We build assembly and test machines and buy our motion units on a two-year frame contract. We need a motor-driven linear slide module that moves a fixture or gripper plate along a straight line. It will be bolted down level inside guarded machines, in dry indoor halls at 5 to 40 °C, on two-shift duty. Our fitters replace whole units overnight, so every module must drop onto the same holes and plug in without soldering. Greasing must not need the cover or the tool taken off. The working parts need a cover over the whole travel.

Fixed interfaces:
- Machine plate: clearance holes for M6 in two rows 100 mm apart, seven per row at 150 mm pitch, and two 6 mm pins on the centre line, 750 mm apart.
- Tool plate: eight M6 in two rows 122 mm apart, at ±36 and ±62 mm from the middle, with a 6 mm pin in the middle of each row.
- Our cables: M12 for power and encoder, M8 for two end-of-travel signals and one home signal, all at one end.
- Our cabinets hold 200 V drives for 200 W servo motors.

The maker has milling, turning, grinding, sheet-metal work and assembly, and regular suppliers of profiles, castings, forgings, mouldings, coatings, motors and bearing products.

| Target | Value |
|---|---|
| Travel | 700 mm |
| Speed | 500 mm/s |
| Payload, level | 70 kg |
| Continuous thrust | 362 N |
| Moment, pitch / roll | 175 / 153 N m |
| Return to a position | within 0.03 mm |
| Tool face above machine plate | 75 mm |
| Width | 150 mm at most |
| Length with connectors | 1,250 mm at most |
| Mass | 18 kg at most |
| Overrun, full speed and payload, power off | no damage |
| Electrical safety | IEC 60204-1 |
| Volume | 600 a year |
| Works cost | €900 at most |

**Design reasoning**

**1. What the loads ask for**

The payload weighs 70 × 9.81 = 687 N. The moments mean that it may sit 175 / 0.687 = 255 mm ahead of the carriage's middle, or 153 / 0.687 = 223 mm to one side. Full thrust at full speed is 362 × 0.5 = 181 W, so a 200 W motor leaves little to waste.

**2. A screw, and which lead**

A toothed belt is cheaper over 700 mm. But a 200 W motor of 0.64 N m on a 32 mm pulley pulls only 0.64 / 0.016 = 40 N, so it would need a reducer of about 9:1. At 3,000 rpm that would then give about 0.56 m/s, but it adds backlash, length and cost. I take a ball screw, driven one to one.

- A 10 mm lead gives 3,000 × 10 / 60 = 500 mm/s and 0.64 × 2π × 0.9 / 0.010 = 362 N.
- A 5 mm lead gives 250 mm/s. A 20 mm lead gives 181 N. Both fail.

The screw is 20 mm in diameter with a 17.2 mm root. Over 885 mm or so between its bearings, fixed at one end and supported at the other, it whirls at about 4,200 rpm; four fifths of that is still above 3,000. A 16 mm screw with the same track depth would whirl near 3,200 rpm and leave no such margin. The screw is rolled, grade C7, because the cost aim rules out a ground one. Its nut is ordered preloaded, since returning to a position depends on backlash more than on lead error: the play of a plain rolled nut can reach 0.05 mm, where 0.03 mm is allowed.

**3. Where the motor goes**

Beside a 136 mm channel, a 60 mm motor makes 196 mm, over the width limit. I put it in line, inside the channel. With the axis 36 mm up, the motor reaches from z = 6 to 66, so the channel gets a bay with its floor at z = 5, and the cover passes above.

The stops stand 914 mm apart: 144 of carriage, 700 of travel, 10 of overtravel at each end and two 25 mm buffers. The screw's fixed bearing housing is only 40 mm wide and stands inside this length. A 43 mm tunnel under the carriage passes over it. Behind the stop, it would add about 50 mm of channel.

**4. Two rails under one saddle**

One 15 mm rail would have to take the roll across its own width: 153 / 0.015 / 2 = 5.1 kN per block at each side. Two rails at 77 mm centres bring that to 153 / 0.077 / 2 = 1.0 kN per block. With the blocks at 75 mm pitch, pitch gives 175 / 0.075 / 2 = 1.17 kN, or 1.34 kN with a quarter of the payload.

The 75 mm pitch also leaves 18.2 mm between blocks. The nut's flange, 10 mm thick with 6 mm screw heads, is too wide for the tunnel and sits in that gap.

**5. Covered, yet reaching the tool**

Bellows that fold to a tenth of the travel need 70 mm at each end, where a driven overrun leaves 15 mm. They would add about 110 mm and use up nearly all of the length limit. A sliding steel strip costs more and wears. I use a fixed arched cover. The carriage passes beneath it, reaches out through a slot on each side and rises into two wings, whose tops stand 3 mm above the crown. The price is open slots.

The cover can be held only at its ends. Its ribs stand 1.5 mm above four acetal glides on the carriage, which catch it when someone presses on it there.

**6. Stopping 15 J**

At 500 mm/s, payload and carriage carry ½ × 72 × 0.5² = 9 J, and screw, coupling and rotor about 6 J. A pair of urethane buffers, at an estimated 520 N/mm, takes 15 J in about 7.5 mm at 3.9 kN. If the drive still pushes at peak thrust, it takes 10 mm and 5.2 kN. Nothing else meets before 12 mm.

The buffers push 44.5 mm above the seats of their supports. At the near end, 5.2 kN × 44.5 / 32 / 2 gives 3.6 kN in each of two M5 screws. The foot lies on the side that the blow lifts. The proof load of a class 8.8 M5 is 8.2 kN; preload and the base's threads have still to be worked out.

**7. Keeping screw, nut and motor in line**

- Both bearing housings and the motor bracket stand on two dowels each. Their holes and the rail shoulders are cut in one set-up.
- The fixed end has two 7001 angular contact bearings. A cap clamps the outer rings, and two collars and a locknut the inner ones.
- The other end of the screw runs in a 6001 bearing that slides in its bore as lengths change with heat.
- The nut's seat is 0.5 mm larger than the nut, which finds the screw's height before it is tightened. Cross slots in the carriage let its bracket follow sideways.
- A double disc coupling, rated 5 N m against the motor's peak of 1.91, takes the remaining offset.

**8. Wiring that never moves**

Motor and switches are fixed, so no lead flexes. Two M12 and three M8 panel connectors sit in the far plate, each already on its lead. Flags on the carriage enter three slotted optical switches. The limits trip 1 mm past the travel, 9 mm before the buffers. Earth leads bond the channel and the far plate.

**Making, at 600 a year**

| Pieces | Material and process | What it asks of the shape |
|---|---|---|
| Base, cover, carriage | 6063-T6, extruded, sawn, milled, anodised | one section; accurate seats milled afterwards |
| End plates, housings, nut and motor brackets | 6061-T6, milled, anodised | in the three supports, bores placed from sole and dowel holes |
| Bearing cap | C45, milled, clamping face ground | flat clamping face |
| Collars, locknut | C45, turned and ground | parallel or square faces |
| Flags, switch brackets | DC01, laser cut, bent, zinc plated | one bend each |

Rails and blocks, screw and nut, bearings, motor, coupling, buffers, glides, switches and leads are bought.

**Assembly**

1. Clamp the rails against their shoulders and screw them down.
2. Build the screw with its fixed support, nut bracket and floating bearing. Lower it onto the dowels.
3. Slide on the blocks, then fit the floating housing and buffers.
4. Wire the motor on its bracket, slide its coupling onto the screw and fix it. Fit its buffers, then the switches.
5. Lower the carriage and bolt it to the blocks. Draw up the nut bracket.
6. At the near end, tighten the nut's flange screws through the tunnel. Back beside the fixed support, tighten the nut bracket from above.
7. Fit the connectors and far plate, then the cover, then the near plate, whose two pins hold the cover.

For greasing, the blocks' angled nipples look out through the side slots, and a 7 mm hole in one wing leads to the nut's nipple.

**Check against the brief**

| Target | Verdict |
|---|---|
| Travel 700 mm | met, with 10 mm more to each buffer |
| 500 mm/s | within the motor's rated speed and the whirling limit, but not shown until the nut's own speed limit at 3,000 rpm is confirmed |
| 362 N | to be tested; rated torque gives just 362 N if screw, seals, guides and bearings together lose no more than 10 % |
| 70 kg; 175 / 153 N m | to be tested; 1.34 kN on the worst block with one moment at a time, before acceleration |
| Return within 0.03 mm | to be tested, cold and warm: 4 K in the screw shifts the near end by 777 × 4 × 11.5 × 10⁻⁶ = 0.04 mm, so the buyer must say whether warm-up counts; if it does, positions must be corrected for the screw's temperature |
| Tool face 75 mm | met |
| Width | met, 136 mm |
| Length | met, 1,113 mm over the connector noses |
| Mass | about 15 kg estimated; to be weighed |
| Overrun | to be tested; 7.5 mm of 12 used; the guide blocks' load from an off-centre payload must first be worked out |
| IEC 60204-1 | to be tested, bonding first |
| Two-shift duty | to be tested; the life of guides, nut and bearings is not worked out here, and must be before release |
| 5 to 40 °C | not shown; the motor's heat under the cover in 40 °C air is to be calculated |
| Machine, tool and cable interfaces | met, for pins that stand up to 9 mm proud, except at the machine's pins: both holes are round, and 20 K moves them 750 × 20 × 11.5 × 10⁻⁶ = 0.17 mm against a steel plate, so one must become a slot along the stroke |
| Cover over the travel | met from above, except for a 5.5 mm gap beside each wall; the sides need strips, unless the buyer confirms that the machine's guards will do |
| Greasing with cover and tool on | met with a 6 mm nozzle under a tool plate the size of the carriage; to be tested under one that overhangs |
| €900, 600 a year | not costed, nor is the shop's capacity checked; both come before release; the extrusions, rolled screw and fixed cover serve the cost |

Weak spots that remain:
- Dust and small screws can enter the side slots, so strips or the machine's guards must keep them out.
- Away from the carriage, the cover sags by an estimated 8 mm per 100 N at mid-length; I have to ask the buyer what may press on it.
- An overrun with the drive still pushing puts about 2.7 kN through the nut and fixed bearings (1.1 kN of thrust and 1.6 kN from the inertia of the turning parts), which must be checked against their ratings.
- There is no brake and no room for one, so the module is for level use.

**Thrust lost on the way to the tool**

Without losses, rated torque would give 0.64 × 2π / 0.010 = 402 N. On its 20.6 mm ball circle the screw's slope is 10 / (π × 20.6) = 0.155, so even with a rolling friction of 0.01 it passes on 94 %, or 377 N. That leaves 15 N for the drag of nut preload, seals, guides and bearings, which must be measured before release. If they take more, the target is missed, and the buyer must choose between less thrust and larger drives, since the cabinets' drives for 200 W rule out a stronger motor.

design.py (build123d, millimetres) builds the pieces and their assembly, and ends with product, the parts list, where each made piece names the folder of its shop programs. Its other words: bodies: what moves as one, the first standing still; joins: how the copies of a body hold; joints: a tree, each at 0 in the pose drawn; flexible: thin and springy; stops: copies that meet at the end of a range; couples: gears, screws, belts and cables; cables: drawn only; order: each copy with the way it comes from, and how far; show: about six seconds of the product at work; stands: false if it is held, hung or bolted down; mounted: what a wall, door or bench holds; carries: the load of its use; yearly: how many are made in a year; spec: the ratings, loads, sizes and flows of such a product; drives: what moves each axis; tools: tool points with their payload; unit: two parts of one bought reducer or screw; tolerances: datums, sizes and fits that matter, by piece. Part 1 of 2:

FILE: design.py
"""Ball screw slide module, 136 x 75 section, 700 stroke, 10 lead, with a built-in 200 W servo motor.

x runs along the stroke from the near end of the base toward the motor; z = 0 is the mounting face.
"""
from math import cos, radians, sin, tan

from build123d import *


# ---- Axis
STROKE, OVERTRAVEL, LEAD = 700, 10, 10
CARRIAGE_X = 836  # middle of the carriage at the motor end of its stroke
AXIS_Z = 36  # screw and motor
MOTOR_TORQUE, MOTOR_PEAK, MOTOR_RPM, EFFICIENCY = 0.64, 1.91, 3000, 0.9
PAYLOAD_KG, PITCH_MOMENT, ROLL_MOMENT = 70, 175, 153

# ---- Fasteners
PITCH = {2: 0.4, 3: 0.5, 4: 0.7, 5: 0.8, 6: 1}
CLEARANCE = {2: 2.4, 3: 3.4, 4: 4.5, 5: 5.5, 6: 6.6}
CAP_HEAD = {2: (3.8, 1.5), 3: (5.5, 2.5), 4: (7, 3), 5: (8.5, 4), 6: (10, 5)}  # ISO 4762: head, key
COUNTERBORE = {4: 7.5, 5: 9.5}
COUNTERSINK = 9  # ISO 10642 M4
DOWEL_D, DOWEL_L, DOWEL_HOLE_L = 4, 12, 7  # ISO 2338 m6
PRESS_D, SLIP_D = 3.98, 4.02  # reamed: a dowel is tight in one piece, and the other lifts off it
PULL_DOWEL_D, PULL_DOWEL_L, PULL_DOWEL_DEPTH = 6, 20, 7  # ISO 8735 m6, driven from above into the base, and drawn by its M4 thread
PULL_PRESS_D, PULL_SLIP_D = 5.98, 6.02
LEAD_IN, EDGE_BREAK = 0.5, 0.3

# ---- Base
BASE_L, WIDTH, HEIGHT = 1085, 136, 75
WALL_Z, WALL_T, WALL_R = 51, 9, 2
SKIRT_Z, SKIRT_R = 2.5, 4
SOLE_W = 112  # mounting face
FLOOR_Z = 10
T_SLOT_Z, T_SLOT_MOUTH, T_SLOT_LIP, T_SLOT_W, T_SLOT_DEPTH = 33.1, 4.5, 1.5, 7.3, 4.5  # takes DIN 562 M4 square nuts
UPPER_GROOVE, LOWER_GROOVE, GROOVE_DEPTH, GROOVE_R = (21.7, 27), (10.2, 16.3), 2, 0.9
SEAT_Z, RIDGE_Y, RIDGE_Z = 11, 27, 13.5  # rail seats and their shoulders, cut in one set-up and parallel within 0.02
DUCT_Y, DUCT_Z, DUCT_D, DUCT_MOUTH = 57, 8.7, 3.4, 2.6  # a switch lead snaps into it
PAD_Z, PAD_R, PAD_W = 9.5, 4, 48  # housing seats
FIXING_ROWS, FIXING_PITCH, FIXING_COUNT = 100, 150, 7  # M6
LOCATING_D = 6  # H7 dowel holes in the mounting face and the wings, for pins that stand up to 9 proud
DRAIN_D = 6  # in the floor of the motor bay
END_SCREW_Y, END_SCREW_Z, END_THREAD = 62.5, (7.5, 45.5), 11

# ---- Cover and end plates
COVER_W, CROWN_Z, COVER_T, COVER_PLAY = 107, 72, 2, 0.4
ARCH_Y, ARCH_Z, ARCH_STEP = 37.2, 69.5, 0.5
EAVE_SLOPE, EAVE_R, EAVE_T = 13, 1, 1.3
PORT_Y, PORT_Z, PORT_D, PORT_MOUTH = 40, 63, 3.3, 1.8  # screw ports
RIB_W, RIB_Z, RIB_R = 8, 58, 1  # ribs round the ports, which ride on the carriage's glides when the cover is pressed down
PIN_IN_PLATE, PIN_HOLE_D, PIN_HOLE_L = 5, 4.1, 8
PLATE_T, SHOULDER_R = 7, 2
NOTCH_W, NOTCH_Z, NOTCH_R = 40, 24, 6

# ---- Panel plugs, by the size of their coupling: fitted from inside the far plate, with a nut outside
PANEL_THREAD, PANEL_PITCH, PANEL_THREAD_L = {12: 16, 8: 8}, {12: 1.5, 8: 1}, {12: 11, 8: 17}
PANEL_FLANGE, PANEL_NUT, PANEL_HEX_T, PANEL_PLAY = {12: 18, 8: 11}, {12: 19, 8: 10}, 3, 0.2
PANEL_NOSE_Z, BOOT_D, BOOT_L = {12: 21, 8: 17}, {12: 13, 8: 8}, {12: 14, 8: 11}  # from the plate's inner face
POWER_AT, ENCODER_AT, SIGNALS_AT = (46, 44), (22, 48), ((-36, 18), (-50, 18), (-50, 32))  # signals: near limit, home, far limit

# ---- Guides: size 15 low profile rails and blocks
RAIL_Y, RAIL_L, RAIL_W, RAIL_H = 38.5, 870, 15, 12.5
RAIL_PITCH, RAIL_HOLES, RAIL_SINK = 60, 15, 5.3
RAIL_THREAD_POSITION = 0.2  # zone of the base's threads; the rails are ordered with their holes in a zone of 0.3, so every screw goes in
RACE_Z, RACE_R, GUIDE_PLAY = 9, 1.6, 0.04
BLOCK_L, BLOCK_BODY_L, BLOCK_W, BLOCK_H, BLOCK_LIFT = 56.8, 39.8, 34, 24, 4.5
BLOCK_HOLES, BLOCK_THREAD, BLOCK_PITCH, BLOCK_PORT_Z = 26, 6, 75, 18.5
NIPPLE_BEND, NIPPLE_RISE = 45, 55  # each block's nipple looks out through the side slot, past the carriage's end, for a 6 nozzle

# ---- Carriage
CARRIAGE_L, CARRIAGE_W, WING_W, WING_Z = 144, 135, 12, 54.5
UNDER_Z, FLANK_Y, GUTTER_Y, GUTTER_Z, BEAD_Z = 46, 57.5, 47, 56, 57.5
NECK_CHAMFER, GUTTER_RAMP = 3, (4, 5)
DECK_Z, BEAD_W = RIB_Z - 3, 1  # room for the cover's sag and bow
HUMP_Y, HUMP_FOOT_Y, HUMP_Z, TUNNEL_Z = 30.5, 34, 65.5, 58.5
BLOCK_PAD_L, LIP_H = 116, 4  # block seats and their reference edge
FLANGE_ROOM_L, FLANGE_ROOM_W, FLANGE_ROOM_R, FLANGE_ROOM_Z = 18, 62, 4, 56.5
INNER_HEAD_Z, OUTER_HEAD_Z, ROOF_HEAD_Z = 60, 50, 63  # each screw clamps more than its diameter
TOOL_ROWS, TOOL_HOLES, TOOL_DEPTH, TOOL_DOWEL_DEPTH = 122, (-62, -36, 36, 62), 12, 9  # M6, and 6 H7 in the middle
GLIDE_X, GLIDE_D, GLIDE_H, GLIDE_STEM_D, GLIDE_STEM_L, GLIDE_HOLE_L = 65, 6, 1.5, 3, 5, 6  # under the cover's ribs
NOZZLE_HOLE_D, NOZZLE_HOLE_R = 7, (34, 76)  # through the rear wing to the nut's nipple; its ends, from the screw's axis
NIPPLE_ROOM_L, NIPPLE_ROOM_Y, NIPPLE_ROOM_Z = 10, (18, 37), 52
NOZZLE_WINDOW_Y, NOZZLE_WINDOW_Z = (35, 51), 51  # opens the deck where the nozzle's hole grazes it, so that no feather edge is left

# ---- Ball screw 20 x 10 with a DIN 69051 flanged nut
SCREW_D, SHOULDER_D, SHOULDER_L, JOURNAL_D, DRIVE_D, DRIVE_L = 20, 16, 2, 12, 10, 15
BALL_CIRCLE, TRACK_R, CLIP_LAND = 20.6, 1.7, 3
NUT_D, NUT_L, FLANGE_D, FLANGE_FLATS, FLANGE_T, NUT_PCD = 36, 47, 58, 44, 10, 47
NUT_PORT_ANGLE, NUT_PORT_R, NUT_PORT_L = 21, 28.5, 6  # radial grease port, spot-faced in the flange's rim
NUT_BRACKET_L, NUT_BRACKET_Z, NUT_BRACKET_CHAMFER, NUT_BRACKET_SLOT = 64, 14.5, 2.5, 21
NUT_BRACKET_W = 42.4  # one width all along, which passes between the blocks
NUT_BRACKET_BEVEL, NUT_THREAD = 1, 12
NUT_SEAT_D = NUT_D + 0.5  # the nut takes the screw's height in this play, and its flange screws then hold it
HANGER_FLOAT = 0.5  # the dowels carry the thrust in cross slots, so the bracket can follow the screw sideways
HANGER_Y, HANGER_X, HANGER_DOWEL_X, HANGER_THREAD = 17, (9, 39), 24, 9  # from the bracket's near face

# ---- Screw supports
BEARING_D, BEARING_W = 28, 8  # 7001 and 6001
SEAT_POSITION = 0.04  # zone of the bearing seats and the motor's pilot
FOOT_Z, FOOT_SCREW_Y, FOOT_DOWEL_Y = 17, 15.5, 9
FIXED_X, FIXED_L, FIXED_W, FIXED_Z = 895, 24, 40, 56
FIXED_FOOT, FIXED_SCREWS, FIXED_SEAT, FIXED_BORE = (-22, 39), (-15, 32), 18, 24  # from the housing's near face
CAP_W, CAP_T, CAP_R, CAP_SPIGOT, CAP_BORE, CAP_HOLES, CAP_THREAD = 37, 5, 5, 2.5, 18, 27, 9  # the spigot clamps the rings; the flange stands 0.5 off
CAP_SPIGOT_D = BEARING_D - 0.1
COLLAR_D, COLLAR_L, COLLAR_BORE = 17, 7, JOURNAL_D + 0.1
LOCKNUT_D, LOCKNUT_L, LOCKNUT_FLATS, LOCKNUT_NOSE, LOCKNUT_PITCH = 22, 12, 19, 2, 1
LOCKNUT_FLAT_L, SET_SCREW_Z = 6, 7
FLOAT_X, FLOAT_W, FLOAT_FOOT, FLOAT_FOOT_Z = 3, 70, 12, 17  # the foot lies on the side that a blow on the buffers lifts
FLOAT_SCREW_Y, FLOAT_DOWEL_Y = 15, 27
CLIP_T, CLIP_GROOVE_D, CLIP_GROOVE_W = 1, 11.5, 1.1  # DIN 471 12 x 1

# ---- End stops
# At 500 mm/s, payload, carriage, screw and rotor carry 15 J, and a pair of buffers has a rate of 520 N/mm.
# Braked from a limit switch, the carriage goes 3 into them; with the torque off 7.5, at 3.9 kN; driven at peak thrust 10.
# Nothing else meets before they have given 12.
BUFFER_D, BUFFER_L, BUFFER_Y, BUFFER_Z, BUFFER_STUD, BUFFER_THREAD, STOP_TOP_Z = 15, 25, 28, 54, 8, 10, 62
BLOW_N = 3900

# ---- Motor with a 60 flange, its bracket and coupling
MOTOR_W, MOTOR_L, MOTOR_FLANGE_T, ENCODER_L, ROTOR_D, ROTOR_X, ROTOR_L = 60, 70, 6, 24, 28, 11, 24
PILOT_D, PILOT_L, MOTOR_PCD, SHAFT_D, SHAFT_L = 50, 3, 70, 14, 30
PILOT_DEPTH, MOTOR_THREAD = 4, 7.5
SOCKETS, SOCKET_H = ((30, 50), (58, 24.5)), 3  # power and encoder: from the motor face, height
PLUG_L, PLUG_W, PLUG_H, PLUG_BOOT, PLUG_SCREWS = 22, 12, 11, 4, 16
COUPLING_D, COUPLING_L, HUB_L, SPACER_L, CLAMP_Y, CLAMP_X, SHAFT_GAP = 34, 38, 12, 8, 12, 3.75, 3
BRACKET_W, BRACKET_T, BRACKET_CORNER, CHEEK_T, BRACKET_BORE = 70, 12, 7, 14, 40
BRACKET_L, BRACKET_SCREWS, BRACKET_DOWEL_X, BRACKET_HEAD_Z = 56, (-50.5, -19), -42.5, 22  # from the motor face
BAY_L, BAY_Z, BAY_PLAY = 98, 5, 0.1  # play a side: the bay guides the bracket in, and its dowels locate it
BAY_RELIEF, BAY_RELIEF_IN = 8.5, 2.5  # takes out the whole of each front corner's radius

# ---- Switches and flags
SWITCH_Z, SWITCH_W, SWITCH_T, SWITCH_L = 37.5, 13.4, 6.4, 26
SWITCH_HOLES, SWITCH_EAR_T, SWITCH_UP, SWITCH_DOWN, SWITCH_SLOT, SWITCH_PLUG_T = 19, 3, 16, 6, (5, 9), 5
LIMIT_PAST, HOME_BEFORE_LIMIT = 1, 27
STAND_T, STAND_R, STAND_FOOT, STAND_H = 3, 2, 17, 32
STAND_SLOTS, STAND_SLOT_Y, STAND_ADJUST = 15, 9.5, 3
FLAG_Y, FLAG_Z, FLAG_T, FLAG_R, FLAG_H, FLAG_FOOT, FLAG_HOLES, FLAG_THREAD = 43, 50.5, 1, 1, 8, 14.5, (-11.5, -5.5), 6
FLAG_REACH, LONG_FLAG_REACH = 40, 66  # the long one works two switches, which both stand beyond the buffers' travel
P_CLIP_AT, P_CLIP_REACH, P_CLIP_D, P_CLIP_T, P_CLIP_W = (1004, 52), 9, 6, 1.2, 10  # grips the leads of these two

# ---- Leads
POWER_LEAD_D, ENCODER_LEAD_D, SWITCH_LEAD_D, EARTH_LEAD_D = 6, 5, 2.8, 2.4
POWER_LOOP_X, POWER_LOOP_Y, POWER_LOOP_R = (1028, 1036), (40, 48, 50, 51, 53, 54), 18  # one open turn beside the motor
ENCODER_LOOP_Y, ENCODER_LOOP_Z, ENCODER_LOOP_R = 2, 21, 15  # half a turn behind it
LANES_X, LANE_R = (1062, 1059, 1056), 10  # the switches' leads cross the floor behind the motor

# ---- Earth screws on the base and the far plate, on faces left bare
EARTH_AT, BOND_AT, LUG_T, LUG_L, LUG_WIRE_Z = (1075, 35.5), (35.5, 27), 0.8, 14, 2.2

# ---- Places that follow from the sizes
SIDE_Y = WIDTH / 2
COVER_L = BASE_L - COVER_PLAY
EAVE_Y = COVER_W / 2
EAVE_Z = ARCH_Z - ARCH_STEP - (EAVE_Y - ARCH_Y - ARCH_STEP) * tan(radians(EAVE_SLOPE))
RAIL_X = CARRIAGE_X - STROKE / 2
BLOCK_TOP_Z = SEAT_Z + BLOCK_H
TUNNEL_Y = RAIL_Y - BLOCK_W / 2
WING_Y = CARRIAGE_W / 2 - WING_W
NUT_BRACKET_X = CARRIAGE_X - CARRIAGE_L / 2
NUT_X = NUT_BRACKET_X + NUT_BRACKET_L
NEAR_STOP_X = NUT_BRACKET_X - STROKE - OVERTRAVEL - BUFFER_L
FAR_STOP_X = CARRIAGE_X + CARRIAGE_L / 2 + OVERTRAVEL + BUFFER_L
NUT_PORT_X = NUT_X + FLANGE_T / 2 - CARRIAGE_X
FLOAT_L = NEAR_STOP_X - FLOAT_X
FLOAT_BEARING_X = FLOAT_X + (FLOAT_L - BEARING_W) / 2
FIXED_BEARING_X = FIXED_X + FIXED_SEAT - 2 * BEARING_W
CAP_X = FIXED_BEARING_X - CAP_SPIGOT - CAP_T
LOCKNUT_X = FIXED_X + FIXED_SEAT + COLLAR_L
SCREW_X = FLOAT_BEARING_X - CLIP_LAND
SCREW_END_X = LOCKNUT_X + LOCKNUT_L + 1 + DRIVE_L
COUPLING_X = SCREW_END_X - HUB_L
MOTOR_X = SCREW_END_X + SHAFT_GAP + SHAFT_L
CHEEK_L = MOTOR_X - FAR_STOP_X
BAY_X, BAY_W = MOTOR_X - BRACKET_T - BAY_PLAY, BRACKET_W + 2 * BAY_PLAY
SWITCH_Y = FLAG_Y + SWITCH_W / 2
FAR_LIMIT_X = CARRIAGE_X + CARRIAGE_L / 2 + LONG_FLAG_REACH + LIMIT_PAST
SWITCH_X = (NUT_BRACKET_X - STROKE - FLAG_REACH - LIMIT_PAST, FAR_LIMIT_X - HOME_BEFORE_LIMIT, FAR_LIMIT_X)
THRUST = MOTOR_TORQUE * radians(360) * EFFICIENCY / LEAD * 1000
PAYLOAD_N = round(PAYLOAD_KG * 9.81)


def row(middle, pitch, count):
    return [middle + (i - (count - 1) / 2) * pitch for i in range(count)]


def both_sides(xs, y):
    return [(x, side * y) for side in (1, -1) for x in xs]


def square(pitch, z=0):
    """Four (y, z) places about a centre at height z."""
    return [(y, z + dz) for dz in row(0, pitch, 2) for y in row(0, pitch, 2)]


# ---- Hole patterns: (x, y) seen from above, (y, z) seen along the stroke
RAIL_SCREWS = both_sides(row(RAIL_X, RAIL_PITCH, RAIL_HOLES), RAIL_Y)
FIXINGS = both_sides(row(BASE_L / 2, FIXING_PITCH, FIXING_COUNT), FIXING_ROWS / 2)
LOCATING_HOLES, DRAIN = [(FIXINGS[0][0], 0), (FIXINGS[-2][0], 0)], [(FIXINGS[-1][0], 0)]
FIXED_FOOT_HOLES, FIXED_DOWELS = both_sides(FIXED_SCREWS, FOOT_SCREW_Y), both_sides([FIXED_L / 2], FOOT_DOWEL_Y)
FLOAT_FOOT_HOLES, FLOAT_DOWELS = (both_sides([FLOAT_L + FLOAT_FOOT / 2], y) for y in (FLOAT_SCREW_Y, FLOAT_DOWEL_Y))
HOUSING_SCREWS, HOUSING_DOWELS = ([(FIXED_X + x, y) for x, y in places] for places in (FIXED_FOOT_HOLES, FIXED_DOWELS))
FLOAT_SCREWS = [(FLOAT_X + x, y) for x, y in FLOAT_FOOT_HOLES]
CHEEK_HOLES, CHEEK_DOWELS = (both_sides(xs, (BRACKET_W - CHEEK_T) / 2) for xs in (BRACKET_SCREWS, [BRACKET_DOWEL_X]))
CHEEK_COUNTERBORES = [(x, y) for x, y in CHEEK_HOLES if x > -CHEEK_L]
CHEEK_SCREWS = [(MOTOR_X + x, y) for x, y in CHEEK_HOLES]
PULL_DOWELS = [(FLOAT_X + x, y) for x, y in FLOAT_DOWELS] + [(MOTOR_X + x, y) for x, y in CHEEK_DOWELS]
BAY_CORNERS = both_sides([BAY_X + BAY_RELIEF_IN], BAY_W / 2 - BAY_RELIEF_IN)
STAND_SCREWS = [(x, SWITCH_Y - STAND_SLOT_Y) for middle in SWITCH_X for x in row(middle, STAND_SLOTS, 2)]
END_SCREWS = [(side * END_SCREW_Y, z) for z in END_SCREW_Z for side in (1, -1)]
PORTS = [(PORT_Y, PORT_Z), (-PORT_Y, PORT_Z)]
BLOCK_SCREW_X = [x for middle in row(0, BLOCK_PITCH, 2) for x in row(middle, BLOCK_HOLES, 2)]
INNER_BLOCK_SCREWS = both_sides(BLOCK_SCREW_X, RAIL_Y - BLOCK_HOLES / 2)
OUTER_BLOCK_SCREWS = both_sides(BLOCK_SCREW_X, RAIL_Y + BLOCK_HOLES / 2)
HANGER_HOLES, HANGER_DOWELS = both_sides(HANGER_X, HANGER_Y), both_sides([HANGER_DOWEL_X], HANGER_Y)
ROOF_HOLES, ROOF_DOWELS = ([(x - CARRIAGE_L / 2, y) for x, y in places] for places in (HANGER_HOLES, HANGER_DOWELS))
TOOL_THREADS, TOOL_DOWELS = both_sides(TOOL_HOLES, TOOL_ROWS / 2), both_sides([0], TOOL_ROWS / 2)
FLAG_SCREWS = [(FLAG_Y - y, FLAG_Z) for y in FLAG_HOLES]
GLIDES = both_sides((-GLIDE_X, GLIDE_X), PORT_Y)
PANEL_HOLES = {12: [POWER_AT, ENCODER_AT], 8: SIGNALS_AT}
NUT_SQUARE, MOTOR_SQUARE = NUT_PCD * cos(radians(45)), MOTOR_PCD * cos(radians(45))
BUFFERS = [(BUFFER_Y, BUFFER_Z), (-BUFFER_Y, BUFFER_Z)]
PLUG_SCREW_AT = [(x, z) for middle, z in SOCKETS for x in row(MOTOR_X + middle, PLUG_SCREWS, 2)]  # seen from the side
BASE_THREADS = {3: STAND_SCREWS, 4: RAIL_SCREWS + HOUSING_SCREWS + [EARTH_AT, P_CLIP_AT], 5: FLOAT_SCREWS + CHEEK_SCREWS, 6: FIXINGS}

# ---- Milled seats in the base: (from x, to x, width, floor)
BASE_POCKETS = [
    (-PAD_R, NEAR_STOP_X + FLOAT_FOOT + PAD_R, FLOAT_W + 1, PAD_Z),
    (FIXED_X + FIXED_FOOT[0] - PAD_R, MOTOR_X - BRACKET_L + PAD_R, PAD_W, PAD_Z),
    (MOTOR_X - BRACKET_L - PAD_R, MOTOR_X + PAD_R, BRACKET_W + 1, PAD_Z),
    (BAY_X, BAY_X + BAY_L, BAY_W, BAY_Z),
]

FROM_START = (Align.MIN, Align.CENTER, Align.MIN)
STANDING = (Align.CENTER, Align.CENTER, Align.MIN)
HANGING = (Align.CENTER, Align.CENTER, Align.MAX)
ALONG_X, AGAINST_X, ALONG_Y, AGAINST_Y, UP, DOWN = (1, 0, 0), (-1, 0, 0), (0, 1, 0), (0, -1, 0), (0, 0, 1), (0, 0, -1)


# ---- Sketches and features that several pieces use
def outline(corners, plane=Plane.YZ):
    """A face through corners (u, v), or (u, v, radius) where they are rounded."""
    points = [corner[:2] for corner in corners]
    clockwise = sum(a[0] * b[1] - a[1] * b[0] for a, b in zip(points, points[1:] + points[:1])) < 0
    with BuildSketch(plane) as face:
        Polygon(*(points[::-1] if clockwise else points), align=None)
        for u, v, *radius in corners:
            if radius:
                fillet(face.vertices().sort_by_distance((u, v, 0))[0], radius[0])
    return face.sketch


def mirrored(half):
    return [(-u, *rest) for u, *rest in reversed(half)]


def on_top(places, z, way=UP):
    """Planes on a level face at the (x, y) places; way points out of the metal."""
    return [Plane((x, y, z), z_dir=way) for x, y in places]


def on_end(places, x, way=ALONG_X):
    """Planes on an end face at the (y, z) places; way points out of the metal."""
    return [Plane((x, y, z), x_dir=ALONG_Y, z_dir=way) for y, z in places]


def on_nut_port(x, z, radius):
    """The plane across the nut's grease port, at that radius from a screw axis of height z."""
    way = Vector(0, cos(radians(NUT_PORT_ANGLE)), sin(radians(NUT_PORT_ANGLE)))
    return Plane(Vector(x, 0, z) + way * radius, x_dir=ALONG_X, z_dir=way)


def holes(planes, d, depth):
    with Locations(*planes):
        Cylinder(d / 2, depth, align=HANGING, mode=Mode.SUBTRACT)


def drilled_depth(size, thread):
    return thread + 3 * PITCH[size]


def tapped_holes(planes, size, thread):
    holes(planes, size, thread)
    holes(planes, size - PITCH[size], drilled_depth(size, thread))


def lead_in(planes, d):
    with Locations(*planes):
        Cone(d / 2, d / 2 + LEAD_IN, LEAD_IN, align=HANGING, mode=Mode.SUBTRACT)


def countersunk_holes(planes):
    holes(planes, CLEARANCE[4], PLATE_T)
    with Locations(*planes):
        Cone(CLEARANCE[4] / 2, COUNTERSINK / 2, (COUNTERSINK - CLEARANCE[4]) / 2, align=HANGING, mode=Mode.SUBTRACT)


def base_section(stock=0):
    """The extruded channel; stock lies on the mounting face, the rail seats and their shoulders."""
    groove_y, lip_y, back_y = SIDE_Y - GROOVE_DEPTH, SIDE_Y - T_SLOT_LIP, SIDE_Y - T_SLOT_DEPTH
    mouth, room = row(T_SLOT_Z, T_SLOT_MOUTH, 2), row(T_SLOT_Z, T_SLOT_W, 2)
    wall = [
        (SOLE_W / 2 - stock, -stock), (SOLE_W / 2 + SKIRT_Z, SKIRT_Z), (SIDE_Y, SKIRT_Z, SKIRT_R),
        (SIDE_Y, LOWER_GROOVE[0], GROOVE_R), (groove_y, LOWER_GROOVE[0], GROOVE_R), (groove_y, LOWER_GROOVE[1]), (SIDE_Y, LOWER_GROOVE[1]),
        (SIDE_Y, UPPER_GROOVE[0], GROOVE_R), (groove_y, UPPER_GROOVE[0]), (groove_y, UPPER_GROOVE[1]), (SIDE_Y, UPPER_GROOVE[1]),
        (SIDE_Y, mouth[0]), (lip_y, mouth[0]), (lip_y, room[0]), (back_y, room[0]),
        (back_y, room[1]), (lip_y, room[1]), (lip_y, mouth[1]), (SIDE_Y, mouth[1]),
        (SIDE_Y, WALL_Z, WALL_R), (SIDE_Y - WALL_T, WALL_Z, 0.4), (SIDE_Y - WALL_T, SEAT_Z),
    ]
    seat_stock = [(DUCT_Y - 2, SEAT_Z), (DUCT_Y - 2 - stock, SEAT_Z + stock)] if stock else []
    shoulder_y = RAIL_Y - RAIL_W / 2 + stock
    half = wall + seat_stock + [(shoulder_y, SEAT_Z + stock), (shoulder_y, RIDGE_Z), (RIDGE_Y, RIDGE_Z, 1), (RIDGE_Y, FLOOR_Z, 1)]
    channel = outline(half + mirrored(half), Plane.XY)
    with BuildSketch(Plane.YZ) as section:
        add(channel)
        with Locations((DUCT_Y, DUCT_Z), (-DUCT_Y, DUCT_Z)):
            Circle(DUCT_D / 2, mode=Mode.SUBTRACT)
            Rectangle(DUCT_MOUTH, DUCT_D, align=(Align.CENTER, Align.MIN), mode=Mode.SUBTRACT)
    return section.sketch


def roof(lower_half):
    """A face under the arch, its steps and the two sloping strips; lower_half goes on down from the eave."""
    upper_half = [(ARCH_Y, ARCH_Z), (ARCH_Y + ARCH_STEP, ARCH_Z - ARCH_STEP), (EAVE_Y, EAVE_Z, EAVE_R)]
    below_arch = outline(upper_half + lower_half + mirrored(upper_half + lower_half), Plane.XY)
    with BuildSketch() as face:
        with BuildLine():
            ThreePointArc((ARCH_Y, ARCH_Z), (0, CROWN_Z), (-ARCH_Y, ARCH_Z))
            Line((-ARCH_Y, ARCH_Z), (ARCH_Y, ARCH_Z))
        make_face()
        add(below_arch)
    return face.sketch


def cover_section():
    (inner_y, outer_y), root_z = row(PORT_Y, RIB_W, 2), ARCH_Z - COVER_T
    rib = [(outer_y, root_z - COVER_T), (outer_y, RIB_Z, RIB_R), (inner_y, RIB_Z, RIB_R), (inner_y, PORT_Z)]
    skin = roof([(EAVE_Y, EAVE_Z - EAVE_T), *rib])
    with BuildSketch(Plane.YZ) as section:
        add(skin)
        with BuildLine():
            ThreePointArc((inner_y, root_z), (0, CROWN_Z - COVER_T), (-inner_y, root_z))
            Polyline((-inner_y, root_z), (-inner_y, PORT_Z), (inner_y, PORT_Z), (inner_y, root_z))
        make_face(mode=Mode.SUBTRACT)
        with Locations(*PORTS):
            Circle(PORT_D / 2, mode=Mode.SUBTRACT)
            Rectangle(PORT_MOUTH, RIB_W, align=(Align.CENTER, Align.MAX), mode=Mode.SUBTRACT)
    return section.sketch


def plate_section(notched=False):
    lower_half = [(EAVE_Y, WALL_Z, SHOULDER_R), (SIDE_Y, WALL_Z, WALL_R), (SIDE_Y, SKIRT_Z, SKIRT_R)]
    notch = [(NOTCH_W / 2, SKIRT_Z), (NOTCH_W / 2, NOTCH_Z, NOTCH_R)] if notched else []
    return Plane.YZ * roof(lower_half + notch)


def carriage_section(stock=0):
    """The extruded saddle; stock lies on the wing tops, the block seats, the reference edge and the tunnel roof."""
    edge_y, seat_z = RAIL_Y + BLOCK_W / 2, BLOCK_TOP_Z - stock
    tunnel = [(TUNNEL_Y, TUNNEL_Z - stock), (TUNNEL_Y, seat_z)]
    plain_seat = [(edge_y, seat_z), (edge_y, UNDER_Z), (FLANK_Y, UNDER_Z + FLANK_Y - edge_y)]
    master_seat = [(edge_y - stock, seat_z), (edge_y - stock, BLOCK_TOP_Z - LIP_H), (FLANK_Y, BLOCK_TOP_Z - LIP_H)]
    wing = [
        (FLANK_Y, WING_Z - NECK_CHAMFER), (FLANK_Y + NECK_CHAMFER, WING_Z), (CARRIAGE_W / 2, WING_Z), (CARRIAGE_W / 2, HEIGHT + stock),
        (WING_Y, HEIGHT + stock), (WING_Y, GUTTER_Z + GUTTER_RAMP[1], 2), (WING_Y - GUTTER_RAMP[0], GUTTER_Z, 2), (GUTTER_Y, GUTTER_Z),
        (GUTTER_Y, BEAD_Z, 0.4), (GUTTER_Y - BEAD_W, BEAD_Z, 0.4), (GUTTER_Y - BEAD_W - BEAD_Z + DECK_Z, DECK_Z, 1),
        (HUMP_FOOT_Y, DECK_Z, 1), (HUMP_Y, HUMP_Z, 1),
    ]
    return outline(tunnel + master_seat + wing + mirrored(tunnel + plain_seat + wing))


def nut_bracket_section():
    y = NUT_BRACKET_W / 2
    half = [(y - NUT_BRACKET_CHAMFER, NUT_BRACKET_Z), (y, NUT_BRACKET_Z + NUT_BRACKET_CHAMFER),
            (y, TUNNEL_Z - NUT_BRACKET_BEVEL), (y - NUT_BRACKET_BEVEL, TUNNEL_Z)]
    return outline(half + mirrored(half))


def motor_bracket_section():
    top = AXIS_Z + MOTOR_W / 2
    half = [(BRACKET_W / 2, AXIS_Z - MOTOR_W / 2), (BRACKET_W / 2, top - BRACKET_CORNER), (BRACKET_W / 2 - BRACKET_CORNER, top)]
    return outline(half + mirrored(half))


# ---- Made pieces
def make_base():
    with BuildPart() as base:
        extrude(base_section(), BASE_L, dir=ALONG_X)
        for start, end, width, floor in BASE_POCKETS:
            with BuildSketch(Plane.XY.offset(floor)), Locations(((start + end) / 2, 0)):
                RectangleRounded(end - start, width, PAD_R)
            extrude(amount=RIDGE_Z, mode=Mode.SUBTRACT)
        holes(on_top(BAY_CORNERS, RIDGE_Z), BAY_RELIEF, RIDGE_Z - BAY_Z)
        for size, places in BASE_THREADS.items():
            holes(on_top(places, SEAT_Z), size, SEAT_Z)
        holes(on_top(LOCATING_HOLES, SEAT_Z), LOCATING_D, SEAT_Z)
        holes(on_top(DRAIN, BAY_Z), DRAIN_D, BAY_Z)
        holes(on_top(HOUSING_DOWELS, PAD_Z), PRESS_D, DOWEL_L / 2)
        holes(on_top(PULL_DOWELS, PAD_Z), PULL_PRESS_D, PULL_DOWEL_DEPTH)
        tapped_holes(on_end(END_SCREWS, 0, AGAINST_X) + on_end(END_SCREWS, BASE_L), 4, END_THREAD)
    return base.part


def make_cover():
    with BuildPart() as cover:
        extrude(cover_section(), COVER_L, dir=ALONG_X)
        holes(on_end(PORTS, 0, AGAINST_X), PIN_HOLE_D, PIN_HOLE_L)  # for the pins
        holes(on_end(PORTS, COVER_L), 4, END_THREAD)  # M4
    return cover.part


def make_near_plate():
    with BuildPart() as plate:
        extrude(plate_section(), PLATE_T, dir=AGAINST_X)
        countersunk_holes(on_end(END_SCREWS, -PLATE_T, AGAINST_X))
        holes(on_end(PORTS, 0), PRESS_D, PIN_IN_PLATE)  # cover pins
    return plate.part


def make_far_plate():
    with BuildPart() as plate:
        extrude(plate_section(notched=True), PLATE_T, dir=ALONG_X)
        countersunk_holes(on_end(END_SCREWS + PORTS, PLATE_T))
        for size, places in PANEL_HOLES.items():
            holes(on_end(places, PLATE_T), PANEL_THREAD[size] + PANEL_PLAY, PLATE_T)
        holes(on_end([BOND_AT], PLATE_T), 4, PLATE_T)
    return plate.part


def make_carriage():
    with BuildPart() as carriage:
        extrude(carriage_section(), CARRIAGE_L / 2, dir=ALONG_X, both=True)
        overhang = (CARRIAGE_L - BLOCK_PAD_L) / 2
        with Locations(*[(x, 0, UNDER_Z) for x in row(0, CARRIAGE_L - overhang, 2)]):
            Box(overhang, CARRIAGE_W, UNDER_Z, align=HANGING, mode=Mode.SUBTRACT)
        with BuildSketch():  # room for the nut's flange
            RectangleRounded(FLANGE_ROOM_L, FLANGE_ROOM_W, FLANGE_ROOM_R)
        extrude(amount=FLANGE_ROOM_Z, mode=Mode.SUBTRACT)
        with BuildSketch(), Locations((NUT_PORT_X, sum(NIPPLE_ROOM_Y) / 2)):  # room for its nipple
            RectangleRounded(NIPPLE_ROOM_L, NIPPLE_ROOM_Y[1] - NIPPLE_ROOM_Y[0], FLANGE_ROOM_R)
        extrude(amount=NIPPLE_ROOM_Z, mode=Mode.SUBTRACT)
        with BuildSketch(Plane.XY.offset(NOZZLE_WINDOW_Z)), Locations((NUT_PORT_X, sum(NOZZLE_WINDOW_Y) / 2)):  # window over the nozzle's way
            RectangleRounded(NIPPLE_ROOM_L, NOZZLE_WINDOW_Y[1] - NOZZLE_WINDOW_Y[0], FLANGE_ROOM_R)
        extrude(amount=HUMP_Z - NOZZLE_WINDOW_Z, mode=Mode.SUBTRACT)
        holes([on_nut_port(NUT_PORT_X, AXIS_Z, NOZZLE_HOLE_R[1])], NOZZLE_HOLE_D, NOZZLE_HOLE_R[1] - NOZZLE_HOLE_R[0])
        holes(on_top(GLIDES, DECK_Z), GLIDE_STEM_D, GLIDE_HOLE_L)
        tapped_holes(on_top(TOOL_THREADS, HEIGHT), 6, TOOL_DEPTH)
        holes(on_top(TOOL_DOWELS, HEIGHT), LOCATING_D, TOOL_DOWEL_DEPTH)
        for places, head_z in ((INNER_BLOCK_SCREWS, INNER_HEAD_Z), (OUTER_BLOCK_SCREWS, OUTER_HEAD_Z), (ROOF_HOLES, ROOF_HEAD_Z)):
            holes(on_top(places, HUMP_Z), CLEARANCE[4], HUMP_Z - BLOCK_TOP_Z)
            holes(on_top(places, HUMP_Z), COUNTERBORE[4], HUMP_Z - head_z)
        with BuildSketch(Plane.XY.offset(TUNNEL_Z)), Locations(*ROOF_DOWELS):
            SlotCenterToCenter(HANGER_FLOAT, SLIP_D, rotation=90)
        extrude(amount=HUMP_Z - TUNNEL_Z, mode=Mode.SUBTRACT)
        tapped_holes(on_end(FLAG_SCREWS, -CARRIAGE_L / 2, AGAINST_X) + on_end(FLAG_SCREWS, CARRIAGE_L / 2), 3, FLAG_THREAD)
    return carriage.part


def make_nut_bracket():
    with BuildPart() as bracket:
        extrude(nut_bracket_section(), NUT_BRACKET_L, dir=ALONG_X)
        nut_seat = on_end([(0, AXIS_Z)], NUT_BRACKET_L)
        holes(nut_seat, NUT_SEAT_D, NUT_BRACKET_L)
        lead_in(nut_seat, NUT_SEAT_D)
        Box(NUT_BRACKET_L, NUT_BRACKET_SLOT, AXIS_Z, align=FROM_START, mode=Mode.SUBTRACT)
        tapped_holes(on_end(square(NUT_SQUARE, AXIS_Z), NUT_BRACKET_L), 6, NUT_THREAD)
        tapped_holes(on_top(HANGER_HOLES, TUNNEL_Z), 4, HANGER_THREAD)
        holes(on_top(HANGER_DOWELS, TUNNEL_Z), PRESS_D, DOWEL_L / 2)
    return bracket.part


def make_fixed_housing():
    with BuildPart() as housing:
        with Locations((0, 0, PAD_Z)):
            Box(FIXED_L, FIXED_W, FIXED_Z - PAD_Z, align=FROM_START)
        with Locations((FIXED_FOOT[0], 0, PAD_Z)):
            Box(FIXED_FOOT[1] - FIXED_FOOT[0], FIXED_W, FOOT_Z - PAD_Z, align=FROM_START)
        seat = on_end([(0, AXIS_Z)], 0, AGAINST_X)
        holes(seat, BEARING_D, FIXED_SEAT)
        holes(seat, FIXED_BORE, FIXED_L)
        lead_in(seat, BEARING_D)
        tapped_holes(on_end(square(CAP_HOLES, AXIS_Z), 0, AGAINST_X), 4, CAP_THREAD)
        holes(on_top(FIXED_FOOT_HOLES, FOOT_Z), CLEARANCE[4], FOOT_Z - PAD_Z)
        holes(on_top(FIXED_DOWELS, PAD_Z, DOWN), SLIP_D, DOWEL_HOLE_L)
    return housing.part


def make_floating_housing():
    with BuildPart() as housing:
        with Locations((0, 0, PAD_Z)):
            Box(FLOAT_L, FLOAT_W, STOP_TOP_Z - PAD_Z, align=FROM_START)
            Box(FLOAT_L + FLOAT_FOOT, FLOAT_W, FLOAT_FOOT_Z - PAD_Z, align=FROM_START)
        seat = on_end([(0, AXIS_Z)], FLOAT_L)
        holes(seat, BEARING_D, FLOAT_L)
        lead_in(seat, BEARING_D)
        tapped_holes(on_end(BUFFERS, FLOAT_L), 4, BUFFER_THREAD)
        holes(on_top(FLOAT_FOOT_HOLES, FLOAT_FOOT_Z), CLEARANCE[5], FLOAT_FOOT_Z - PAD_Z)
        holes(on_top(FLOAT_DOWELS, FLOAT_FOOT_Z), PULL_SLIP_D, FLOAT_FOOT_Z - PAD_Z)
    return housing.part


def make_motor_bracket():
    with BuildPart() as bracket:
        extrude(motor_bracket_section(), BRACKET_L, dir=AGAINST_X)
        with Locations((-BRACKET_L, 0, 0)):  # leaves two cheeks in front of the plate
            Box(BRACKET_L - BRACKET_T, BRACKET_W - 2 * CHEEK_T, HEIGHT, align=FROM_START, mode=Mode.SUBTRACT)
            Box(BRACKET_L - BRACKET_T, BRACKET_W, PAD_Z, align=FROM_START, mode=Mode.SUBTRACT)
        for length, z in ((BRACKET_L - BRACKET_T, STOP_TOP_Z), (BRACKET_L - CHEEK_L, BRACKET_HEAD_Z)):  # their tops, and their feet under the buffers
            with Locations((-BRACKET_L, 0, z)):
                Box(length, BRACKET_W, HEIGHT, align=FROM_START, mode=Mode.SUBTRACT)
        seat = on_end([(0, AXIS_Z)], 0)
        holes(seat, PILOT_D, PILOT_DEPTH)
        holes(seat, BRACKET_BORE, BRACKET_T)
        lead_in(seat, PILOT_D)
        tapped_holes(on_end(square(MOTOR_SQUARE, AXIS_Z), 0), 5, MOTOR_THREAD)
        tapped_holes(on_end(BUFFERS, -CHEEK_L, AGAINST_X), 4, BUFFER_THREAD)
        holes(on_top(CHEEK_COUNTERBORES, STOP_TOP_Z), COUNTERBORE[5], STOP_TOP_Z - BRACKET_HEAD_Z)
        holes(on_top(CHEEK_HOLES, BRACKET_HEAD_Z), CLEARANCE[5], BRACKET_HEAD_Z - PAD_Z)
        holes(on_top(CHEEK_DOWELS, BRACKET_HEAD_Z), PULL_SLIP_D, BRACKET_HEAD_Z - PAD_Z)
    return bracket.part


def make_bearing_cap():
    with BuildPart() as cap:
        with BuildSketch():
            RectangleRounded(CAP_W, CAP_W, CAP_R)
        extrude(amount=CAP_T)
        Cylinder(CAP_SPIGOT_D / 2, CAP_T + CAP_SPIGOT, align=STANDING)
        chamfer(cap.edges().group_by(Axis.Z)[-1], EDGE_BREAK)
        top = on_top([(0, 0)], CAP_T + CAP_SPIGOT)
        holes(top, FIXED_BORE, CAP_SPIGOT)
        holes(top, CAP_BORE, CAP_T + CAP_SPIGOT)
        holes(on_top(square(CAP_HOLES), CAP_T), CLEARANCE[4], CAP_T)
    return cap.part


def make_collar():
    with BuildPart() as collar:
        Cylinder(COLLAR_D / 2, COLLAR_L, align=STANDING)
        Hole(COLLAR_BORE / 2)
        chamfer(collar.edges().filter_by(GeomType.CIRCLE), EDGE_BREAK)
    return collar.part


def make_locknut():
    with BuildPart() as nut:
        Cylinder(COLLAR_D / 2, LOCKNUT_NOSE, align=STANDING)
        with Locations((0, 0, LOCKNUT_L)):
            Cylinder(LOCKNUT_D / 2, LOCKNUT_L - LOCKNUT_NOSE, align=HANGING)
        chamfer(nut.edges().group_by(Axis.Z)[-1], LEAD_IN)
        with Locations(*[(0, y, LOCKNUT_L) for y in row(0, LOCKNUT_FLATS + LOCKNUT_D, 2)]):
            Box(LOCKNUT_D, LOCKNUT_D, LOCKNUT_FLAT_L, align=HANGING, mode=Mode.SUBTRACT)
        Hole(JOURNAL_D / 2)
        holes(on_end([(0, SET_SCREW_Z)], -LOCKNUT_D / 2, AGAINST_X), 4, LOCKNUT_D / 2)
    return nut.part


def make_flag(reach=FLAG_REACH):
    """The foot lies on the carriage's end face, and the blade points away from it."""
    y = FLAG_T / 2
    bent = outline([(0, -FLAG_FOOT), (FLAG_T, -FLAG_FOOT), (FLAG_T, -y, FLAG_R), (reach, -y), (reach, y), (0, y, FLAG_R + FLAG_T)], Plane.XY)
    with BuildPart() as flag:
        extrude(bent, FLAG_H / 2, both=True)
        holes(on_end([(y, 0) for y in FLAG_HOLES], FLAG_T), CLEARANCE[3], FLAG_T)
    return flag.part


def make_long_flag():
    return make_flag(LONG_FLAG_REACH)


def make_switch_bracket():
    toe = STAND_FOOT - STAND_T
    bent = outline([(toe, 0), (toe, STAND_T), (0, STAND_T, STAND_R), (0, STAND_H), (-STAND_T, STAND_H), (-STAND_T, 0, STAND_R + STAND_T)])
    with BuildPart() as bracket:
        extrude(bent, SWITCH_L / 2, both=True)
        with BuildSketch(), Locations(*[(x, STAND_SLOT_Y) for x in row(0, STAND_SLOTS, 2)]):
            SlotCenterToCenter(STAND_ADJUST, CLEARANCE[3])
        extrude(amount=STAND_T, mode=Mode.SUBTRACT)
        holes([Plane((x, 0, SWITCH_Z - SEAT_Z), z_dir=ALONG_Y) for x in row(0, SWITCH_HOLES, 2)], 3, STAND_T)
    return bracket.part


# ---- Bought pieces
def rail_section(play=0):
    half = [(RAIL_W / 2 + play, 0), (RAIL_W / 2 + play, RAIL_H - 0.8 + play), (RAIL_W / 2 - 0.8 + play, RAIL_H + play)]
    bar = outline(half + mirrored(half), Plane.XY)
    with BuildSketch(Plane.YZ) as section:
        add(bar)
        with Locations(*[(y, RACE_Z) for y in row(0, RAIL_W, 2)]):
            Circle(RACE_R - play, mode=Mode.SUBTRACT)
    return section.sketch


def make_rail():
    with BuildPart() as rail:
        extrude(rail_section(), RAIL_L / 2, dir=ALONG_X, both=True)
        with Locations((0, 0, RAIL_H)), GridLocations(RAIL_PITCH, 0, RAIL_HOLES, 1):
            CounterBoreHole(CLEARANCE[4] / 2, COUNTERBORE[4] / 2, RAIL_SINK)
    return rail.part


def make_guide_block():
    with BuildPart() as block:
        for length, inset in ((BLOCK_BODY_L, 0), (BLOCK_L - 3, 0.3), (BLOCK_L, 0.8)):  # steel body, return caps, wipers
            with BuildSketch(Plane.YZ) as section, Locations((0, BLOCK_LIFT)):
                Rectangle(BLOCK_W - 2 * inset, BLOCK_H - BLOCK_LIFT - inset, align=(Align.CENTER, Align.MIN))
                chamfer(section.vertices(), 0.8)
            extrude(amount=length / 2, both=True)
        with Locations(*[(0, y, BLOCK_H) for y in row(0, BLOCK_HOLES / 2, 2)]):
            Box(BLOCK_BODY_L, 5, 0.3, align=HANGING, mode=Mode.SUBTRACT)
        extrude(rail_section(GUIDE_PLAY), BLOCK_L, dir=ALONG_X, both=True, mode=Mode.SUBTRACT)
        holes(on_top(square(BLOCK_HOLES), BLOCK_H), 4, BLOCK_THREAD)
        holes(on_end([(0, BLOCK_PORT_Z)], BLOCK_L / 2), 4, 6)
    return block.part


def make_grease_nipple(bend=0):
    """An angled one leans toward +x."""
    body, neck, root = (4.5, 5.3, 3) if bend else (2, 4, 0)
    with BuildPart() as nipple:
        Cylinder(2, 4, align=HANGING)
        with BuildSketch():
            RegularPolygon(3, 6, major_radius=False)
        extrude(amount=body)
        with Locations(Location((0, 0, root), (0, bend, 0))):
            Cylinder(1.5, neck, align=STANDING)
            with Locations((0, 0, neck)):
                Cone(2.2, 1.4, 1.7, align=STANDING)
    return nipple.part


def make_glide():
    with BuildPart() as glide:
        Cylinder(GLIDE_D / 2, GLIDE_H, align=STANDING)
        chamfer(glide.edges().group_by(Axis.Z)[-1], 0.8)
        Cylinder((GLIDE_STEM_D + 0.08) / 2, GLIDE_STEM_L, align=HANGING)  # its ribs as they lie in the hole
        chamfer(glide.edges().group_by(Axis.Z)[0], EDGE_BREAK)
    return glide.part


def make_ball_screw():
    """Along z, from the floating end."""
    steps = [
        (JOURNAL_D, FLOAT_BEARING_X - CLIP_GROOVE_W), (CLIP_GROOVE_D, FLOAT_BEARING_X), (JOURNAL_D, FLOAT_BEARING_X + BEARING_W),
        (SHOULDER_D, FLOAT_BEARING_X + BEARING_W + SHOULDER_L), (SCREW_D, FIXED_BEARING_X - COLLAR_L - SHOULDER_L),
        (SHOULDER_D, FIXED_BEARING_X - COLLAR_L), (JOURNAL_D, SCREW_END_X - DRIVE_L), (DRIVE_D, SCREW_END_X),
    ]
    with BuildPart() as track:  # one right-handed turn of the ball track
        with BuildLine():
            Helix(LEAD, LEAD, BALL_CIRCLE / 2)
        with BuildSketch(Plane.XZ), Locations((BALL_CIRCLE / 2, 0)):
            Circle(TRACK_R)
        sweep(is_frenet=True)
    with BuildPart() as screw:
        start = SCREW_X
        for d, end in steps:
            with Locations((0, 0, start - SCREW_X)):
                Cylinder(d / 2, end - start, align=STANDING, rotation=(0, 0, 90))
            start = end
        ends = screw.edges().filter_by(GeomType.CIRCLE).sort_by(Axis.Z)
        chamfer([ends[0], ends[-1]], LEAD_IN)
        with Locations(*[(0, 0, z) for z in range(0, round(FIXED_BEARING_X - SCREW_X), LEAD)]):
            add(track.part, mode=Mode.SUBTRACT)
    return screw.part


def make_ball_nut():
    """The flange's seating face is at x = 0."""
    with BuildPart() as nut:
        with BuildSketch(Plane.YZ):
            Circle(FLANGE_D / 2)
            Rectangle(FLANGE_D, FLANGE_FLATS, mode=Mode.INTERSECT)
        extrude(amount=FLANGE_T)
        with BuildSketch(Plane.YZ):
            Circle((NUT_D - 0.02) / 2)
        extrude(amount=FLANGE_T - NUT_L)
        chamfer(nut.edges().group_by(Axis.X)[0], LEAD_IN)
        holes(on_end([(0, 0)], FLANGE_T), SCREW_D + 0.1, NUT_L)
        holes(on_end(square(NUT_SQUARE) + [(y, 0) for y in row(0, NUT_PCD, 2)], FLANGE_T), CLEARANCE[6], FLANGE_T)
        holes([on_nut_port(FLANGE_T / 2, 0, FLANGE_D / 2)], 7.5, FLANGE_D / 2 - NUT_PORT_R)
        holes([on_nut_port(FLANGE_T / 2, 0, NUT_PORT_R)], 4, NUT_PORT_L)
        holes([on_nut_port(FLANGE_T / 2, 0, NUT_PORT_R)], 2, NUT_PORT_R)
    return nut.part


def make_inner_ring():
    with BuildPart() as ring:
        Cylinder(17.1 / 2, BEARING_W, align=STANDING)
        Hole(JOURNAL_D / 2)
    return ring.part


def make_outer_ring():
    """With its balls and seals."""
    with BuildPart() as ring:
        Cylinder(BEARING_D / 2, BEARING_W, align=STANDING)
        chamfer(ring.edges().filter_by(GeomType.CIRCLE), EDGE_BREAK)
        holes(on_top([(0, 0)], BEARING_W) + on_top([(0, 0)], 0, DOWN), 23, 0.3)
        Hole(17.2 / 2)
    return ring.part

def make_circlip():
    with BuildPart() as clip:
        with BuildSketch():
            with Locations((0.3, 0)):
                Circle(7.6)
            with Locations((-7.3, 2.2), (-7.3, -2.2)):
                Circle(1.7)
                Circle(0.85, mode=Mode.SUBTRACT)
            Circle(CLIP_GROOVE_D / 2, mode=Mode.SUBTRACT)
            Rectangle(10, 1.2, align=(Align.MAX, Align.CENTER), mode=Mode.SUBTRACT)
        extrude(amount=CLIP_T)
    return clip.part


def make_coupling():
    """Two slit clamping hubs, two disc packs and their spacer, through which the motor's shaft passes; x = 0 is the end toward the screw."""
    with BuildPart() as coupling:
        with BuildSketch(Plane.YZ), PolarLocations(12.5, 4, 45):
            Circle(2.5)
        extrude(amount=COUPLING_L)
        middle = [((COUPLING_L - SPACER_L) / 2, SPACER_L, 15.5), *[(x - 0.3, 0.6, 15.5) for x in row(COUPLING_L / 2, SPACER_L + 3, 2)]]
        for start, length, bore in ((0, HUB_L, DRIVE_D), *middle, (COUPLING_L - HUB_L, HUB_L, SHAFT_D)):
            with BuildSketch(Plane.YZ.offset(start)):
                Circle(COUPLING_D / 2)
                Circle(bore / 2, mode=Mode.SUBTRACT)
            extrude(amount=length)
        for start in (0, COUPLING_L - HUB_L):
            with Locations((start, COUPLING_D / 4, -0.5)):
                Box(HUB_L, COUPLING_D / 2, 1, align=FROM_START, mode=Mode.SUBTRACT)
        clamps = [(CLAMP_X, CLAMP_Y), (COUPLING_L - CLAMP_X, CLAMP_Y)]
        holes(on_top(clamps, COUPLING_D / 2), 6, COUPLING_D / 2 - 4)
        holes(on_top(clamps, 4), CLEARANCE[3], 4)
        holes(on_top(clamps, 0), 3, COUPLING_D / 2)
    return coupling.part


def motor_socket(x, z):
    with Locations((x, MOTOR_W / 2 - 6, z)):
        Box(PLUG_L, 6 + SOCKET_H, PLUG_W, align=(Align.CENTER, Align.MIN, Align.CENTER))
    with Locations((x, MOTOR_W / 2 + SOCKET_H, z)):
        Box(10, 4, 7, align=(Align.CENTER, Align.MAX, Align.CENTER), mode=Mode.SUBTRACT)
    holes([Plane((at, MOTOR_W / 2 + SOCKET_H, z), z_dir=ALONG_Y) for at in row(x, PLUG_SCREWS, 2)], 2, 6)


def make_motor():
    """Flange, stator case and encoder cover; x = 0 is the flange's face."""
    with BuildPart() as motor:
        for length, width in ((MOTOR_L - ENCODER_L, MOTOR_W), (MOTOR_L, MOTOR_W - 2)):
            with BuildSketch(Plane.YZ) as section:
                Rectangle(width, width)
                chamfer(section.vertices(), 3)
            extrude(amount=length)
        with BuildSketch(Plane.YZ.offset(MOTOR_FLANGE_T)), Locations(*square(MOTOR_W)):  # room for the screws' heads
            RectangleRounded(20, 20, 4.5)
        extrude(amount=MOTOR_L, mode=Mode.SUBTRACT)
        with BuildSketch(Plane.YZ):
            Circle((PILOT_D - 0.02) / 2)
        extrude(amount=-PILOT_L)
        chamfer(motor.edges().group_by(Axis.X)[0], LEAD_IN)
        holes(on_end(square(MOTOR_SQUARE), MOTOR_FLANGE_T), CLEARANCE[5], MOTOR_FLANGE_T)
        holes(on_end([(0, 0)], -PILOT_L, AGAINST_X), SHAFT_D + 0.1, PILOT_L + MOTOR_L - ENCODER_L)
        holes(on_end([(0, 0)], ROTOR_X - 1, AGAINST_X), ROTOR_D + 1, ROTOR_L + 2)
        for x, z in SOCKETS:
            motor_socket(x, z - AXIS_Z)
    return motor.part


def make_motor_shaft():
    with BuildPart() as shaft:
        Cylinder(SHAFT_D / 2, SHAFT_L + MOTOR_L - ENCODER_L - 0.1, align=STANDING)
        chamfer(shaft.edges().group_by(Axis.Z)[0], LEAD_IN)
        with Locations((0, 0, SHAFT_L + ROTOR_X)):
            Cylinder(ROTOR_D / 2, ROTOR_L, align=STANDING)
    return shaft.part


def make_motor_plug():
    """Its nose points to -z, and its lead leaves toward +x."""
    with BuildPart() as plug:
        Box(PLUG_L, PLUG_W, PLUG_H, align=STANDING)
        fillet(plug.edges().filter_by(Axis.X).group_by(Axis.Z)[-1], 2)
        Box(9.8, 6.8, 3.5, align=HANGING)
        with BuildSketch(Plane.YZ.offset(PLUG_L / 2)), Locations((0, PLUG_H / 2)):
            Circle(4.5)
        extrude(amount=PLUG_BOOT)
        screws = on_top([(x, 0) for x in row(0, PLUG_SCREWS, 2)], PLUG_H)
        holes(screws, CLEARANCE[2], PLUG_H)
        holes(screws, 4.2, 3)
    return plug.part


def make_panel_plug(size, poles):
    """IEC 61076-2 M12 or M8 flange plug; its flange seats at z = 0, and its potted back points to -z."""
    with BuildPart() as plug:
        with BuildSketch():
            RegularPolygon(PANEL_FLANGE[size] / 2, 6, major_radius=False, rotation=30)
        extrude(amount=-PANEL_HEX_T)
        Cylinder(BOOT_D[size] / 2, BOOT_L[size], align=HANGING)
        Cylinder(PANEL_THREAD[size] / 2, PANEL_THREAD_L[size], align=STANDING)
        Cylinder(size / 2, PANEL_NOSE_Z[size], align=STANDING)
        mouth = 0.75 * size
        holes(on_top([(0, 0)], PANEL_NOSE_Z[size]), mouth, mouth)
        with Locations((0, 0, PANEL_NOSE_Z[size] - mouth)):
            ring = poles if poles <= 4 else poles - 1
            with PolarLocations(0.28 * mouth, ring, 180 / ring):
                Cylinder(0.5, mouth - 2, align=STANDING)
            if ring < poles:
                Cylinder(0.5, mouth - 2, align=STANDING)
            with Locations((mouth / 2 - 0.3, 0)):
                Box(1.2, 1.4, mouth - 1, align=STANDING)
    return plug.part


def make_panel_nut(size):
    with BuildPart() as nut:
        with BuildSketch():
            RegularPolygon(PANEL_NUT[size] / 2, 6, major_radius=False, rotation=30)
            Circle(PANEL_THREAD[size] / 2, mode=Mode.SUBTRACT)
        extrude(amount=PANEL_HEX_T)
    return nut.part


def make_switch():
    """Slotted optical switch; y = 0 is the face of its ears."""
    with BuildPart() as switch:
        with BuildSketch(Plane.XZ):
            SlotOverall(SWITCH_L, SWITCH_T)
            with GridLocations(SWITCH_HOLES, 0, 2, 1):
                Circle(CLEARANCE[3] / 2, mode=Mode.SUBTRACT)
        extrude(amount=-SWITCH_EAR_T)
        with Locations((0, SWITCH_W / 2, -SWITCH_DOWN)):
            Box(SWITCH_T, SWITCH_W, SWITCH_DOWN + SWITCH_UP, align=STANDING)
            Box(4, 11, 4, align=STANDING, mode=Mode.SUBTRACT)
        with Locations((0, SWITCH_W / 2, SWITCH_UP)):
            Box(SWITCH_T, *SWITCH_SLOT, align=HANGING, mode=Mode.SUBTRACT)
    return switch.part


def make_switch_plug():
    with BuildPart() as plug:
        Box(SWITCH_PLUG_T, 13, 8, align=HANGING)
        Box(4, 11, 3.5, align=STANDING)
    return plug.part


def make_earth_lug():
    with BuildPart() as lug:
        with BuildSketch():
            Circle(4)
            Rectangle(LUG_L, 3, align=(Align.MIN, Align.CENTER))
            Circle(4.3 / 2, mode=Mode.SUBTRACT)
        extrude(amount=LUG_T)
        with BuildSketch(Plane.YZ.offset(LUG_L)), Locations((0, LUG_WIRE_Z)):
            Circle(2.1)
        extrude(amount=-7)
    return lug.part


def make_p_clip():
    """Its two tabs lie closed round the screw's hole at the origin."""
    with BuildPart() as clip:
        with BuildSketch(Plane.YZ):
            with Locations((-P_CLIP_REACH, 0)):
                Rectangle(P_CLIP_REACH + 4.5, 2 * P_CLIP_T, align=(Align.MIN, Align.MIN))
            with Locations((-P_CLIP_REACH, P_CLIP_D / 2 + P_CLIP_T)):
                Circle(P_CLIP_D / 2 + P_CLIP_T)
                Circle(P_CLIP_D / 2, mode=Mode.SUBTRACT)
        extrude(amount=P_CLIP_W / 2, both=True)
        Hole(CLEARANCE[4] / 2)
    return clip.part


def make_buffer():
    with BuildPart() as buffer:
        Cylinder(BUFFER_D / 2, BUFFER_L, align=STANDING)
        fillet(buffer.edges().group_by(Axis.Z)[-1], 1)
        Cylinder(2, BUFFER_STUD, align=HANGING)
    return buffer.part


def hex_socket(key, z, depth):
    with BuildSketch(Plane.XY.offset(z)) as socket:
        RegularPolygon(key / 2, 6, major_radius=False)
    extrude(socket.sketch, -depth, mode=Mode.SUBTRACT)


def make_cap_screw(size, length):
    head, key = CAP_HEAD[size]
    with BuildPart() as screw:
        Cylinder(head / 2, size, align=STANDING)
        Cylinder(size / 2, length, align=HANGING)
        ends = screw.edges().filter_by(GeomType.CIRCLE).sort_by(Axis.Z)
        chamfer([ends[0], ends[-1]], size / 10)
        hex_socket(key, size, 0.55 * size)
    return screw.part


def make_countersunk_screw(length=16):
    with BuildPart() as screw:
        Cone(2, 4.48, 2.48, align=HANGING)
        Cylinder(2, length, align=HANGING)
        chamfer(screw.edges().group_by(Axis.Z)[0], 0.4)
        hex_socket(2.5, 0, 1.8)
    return screw.part


def make_set_screw():
    with BuildPart() as screw:
        Cylinder(2, 4, align=HANGING)
        Cylinder(1.25, (LOCKNUT_D - JOURNAL_D) / 2, align=HANGING)
        hex_socket(2, 0, 2)
    return screw.part
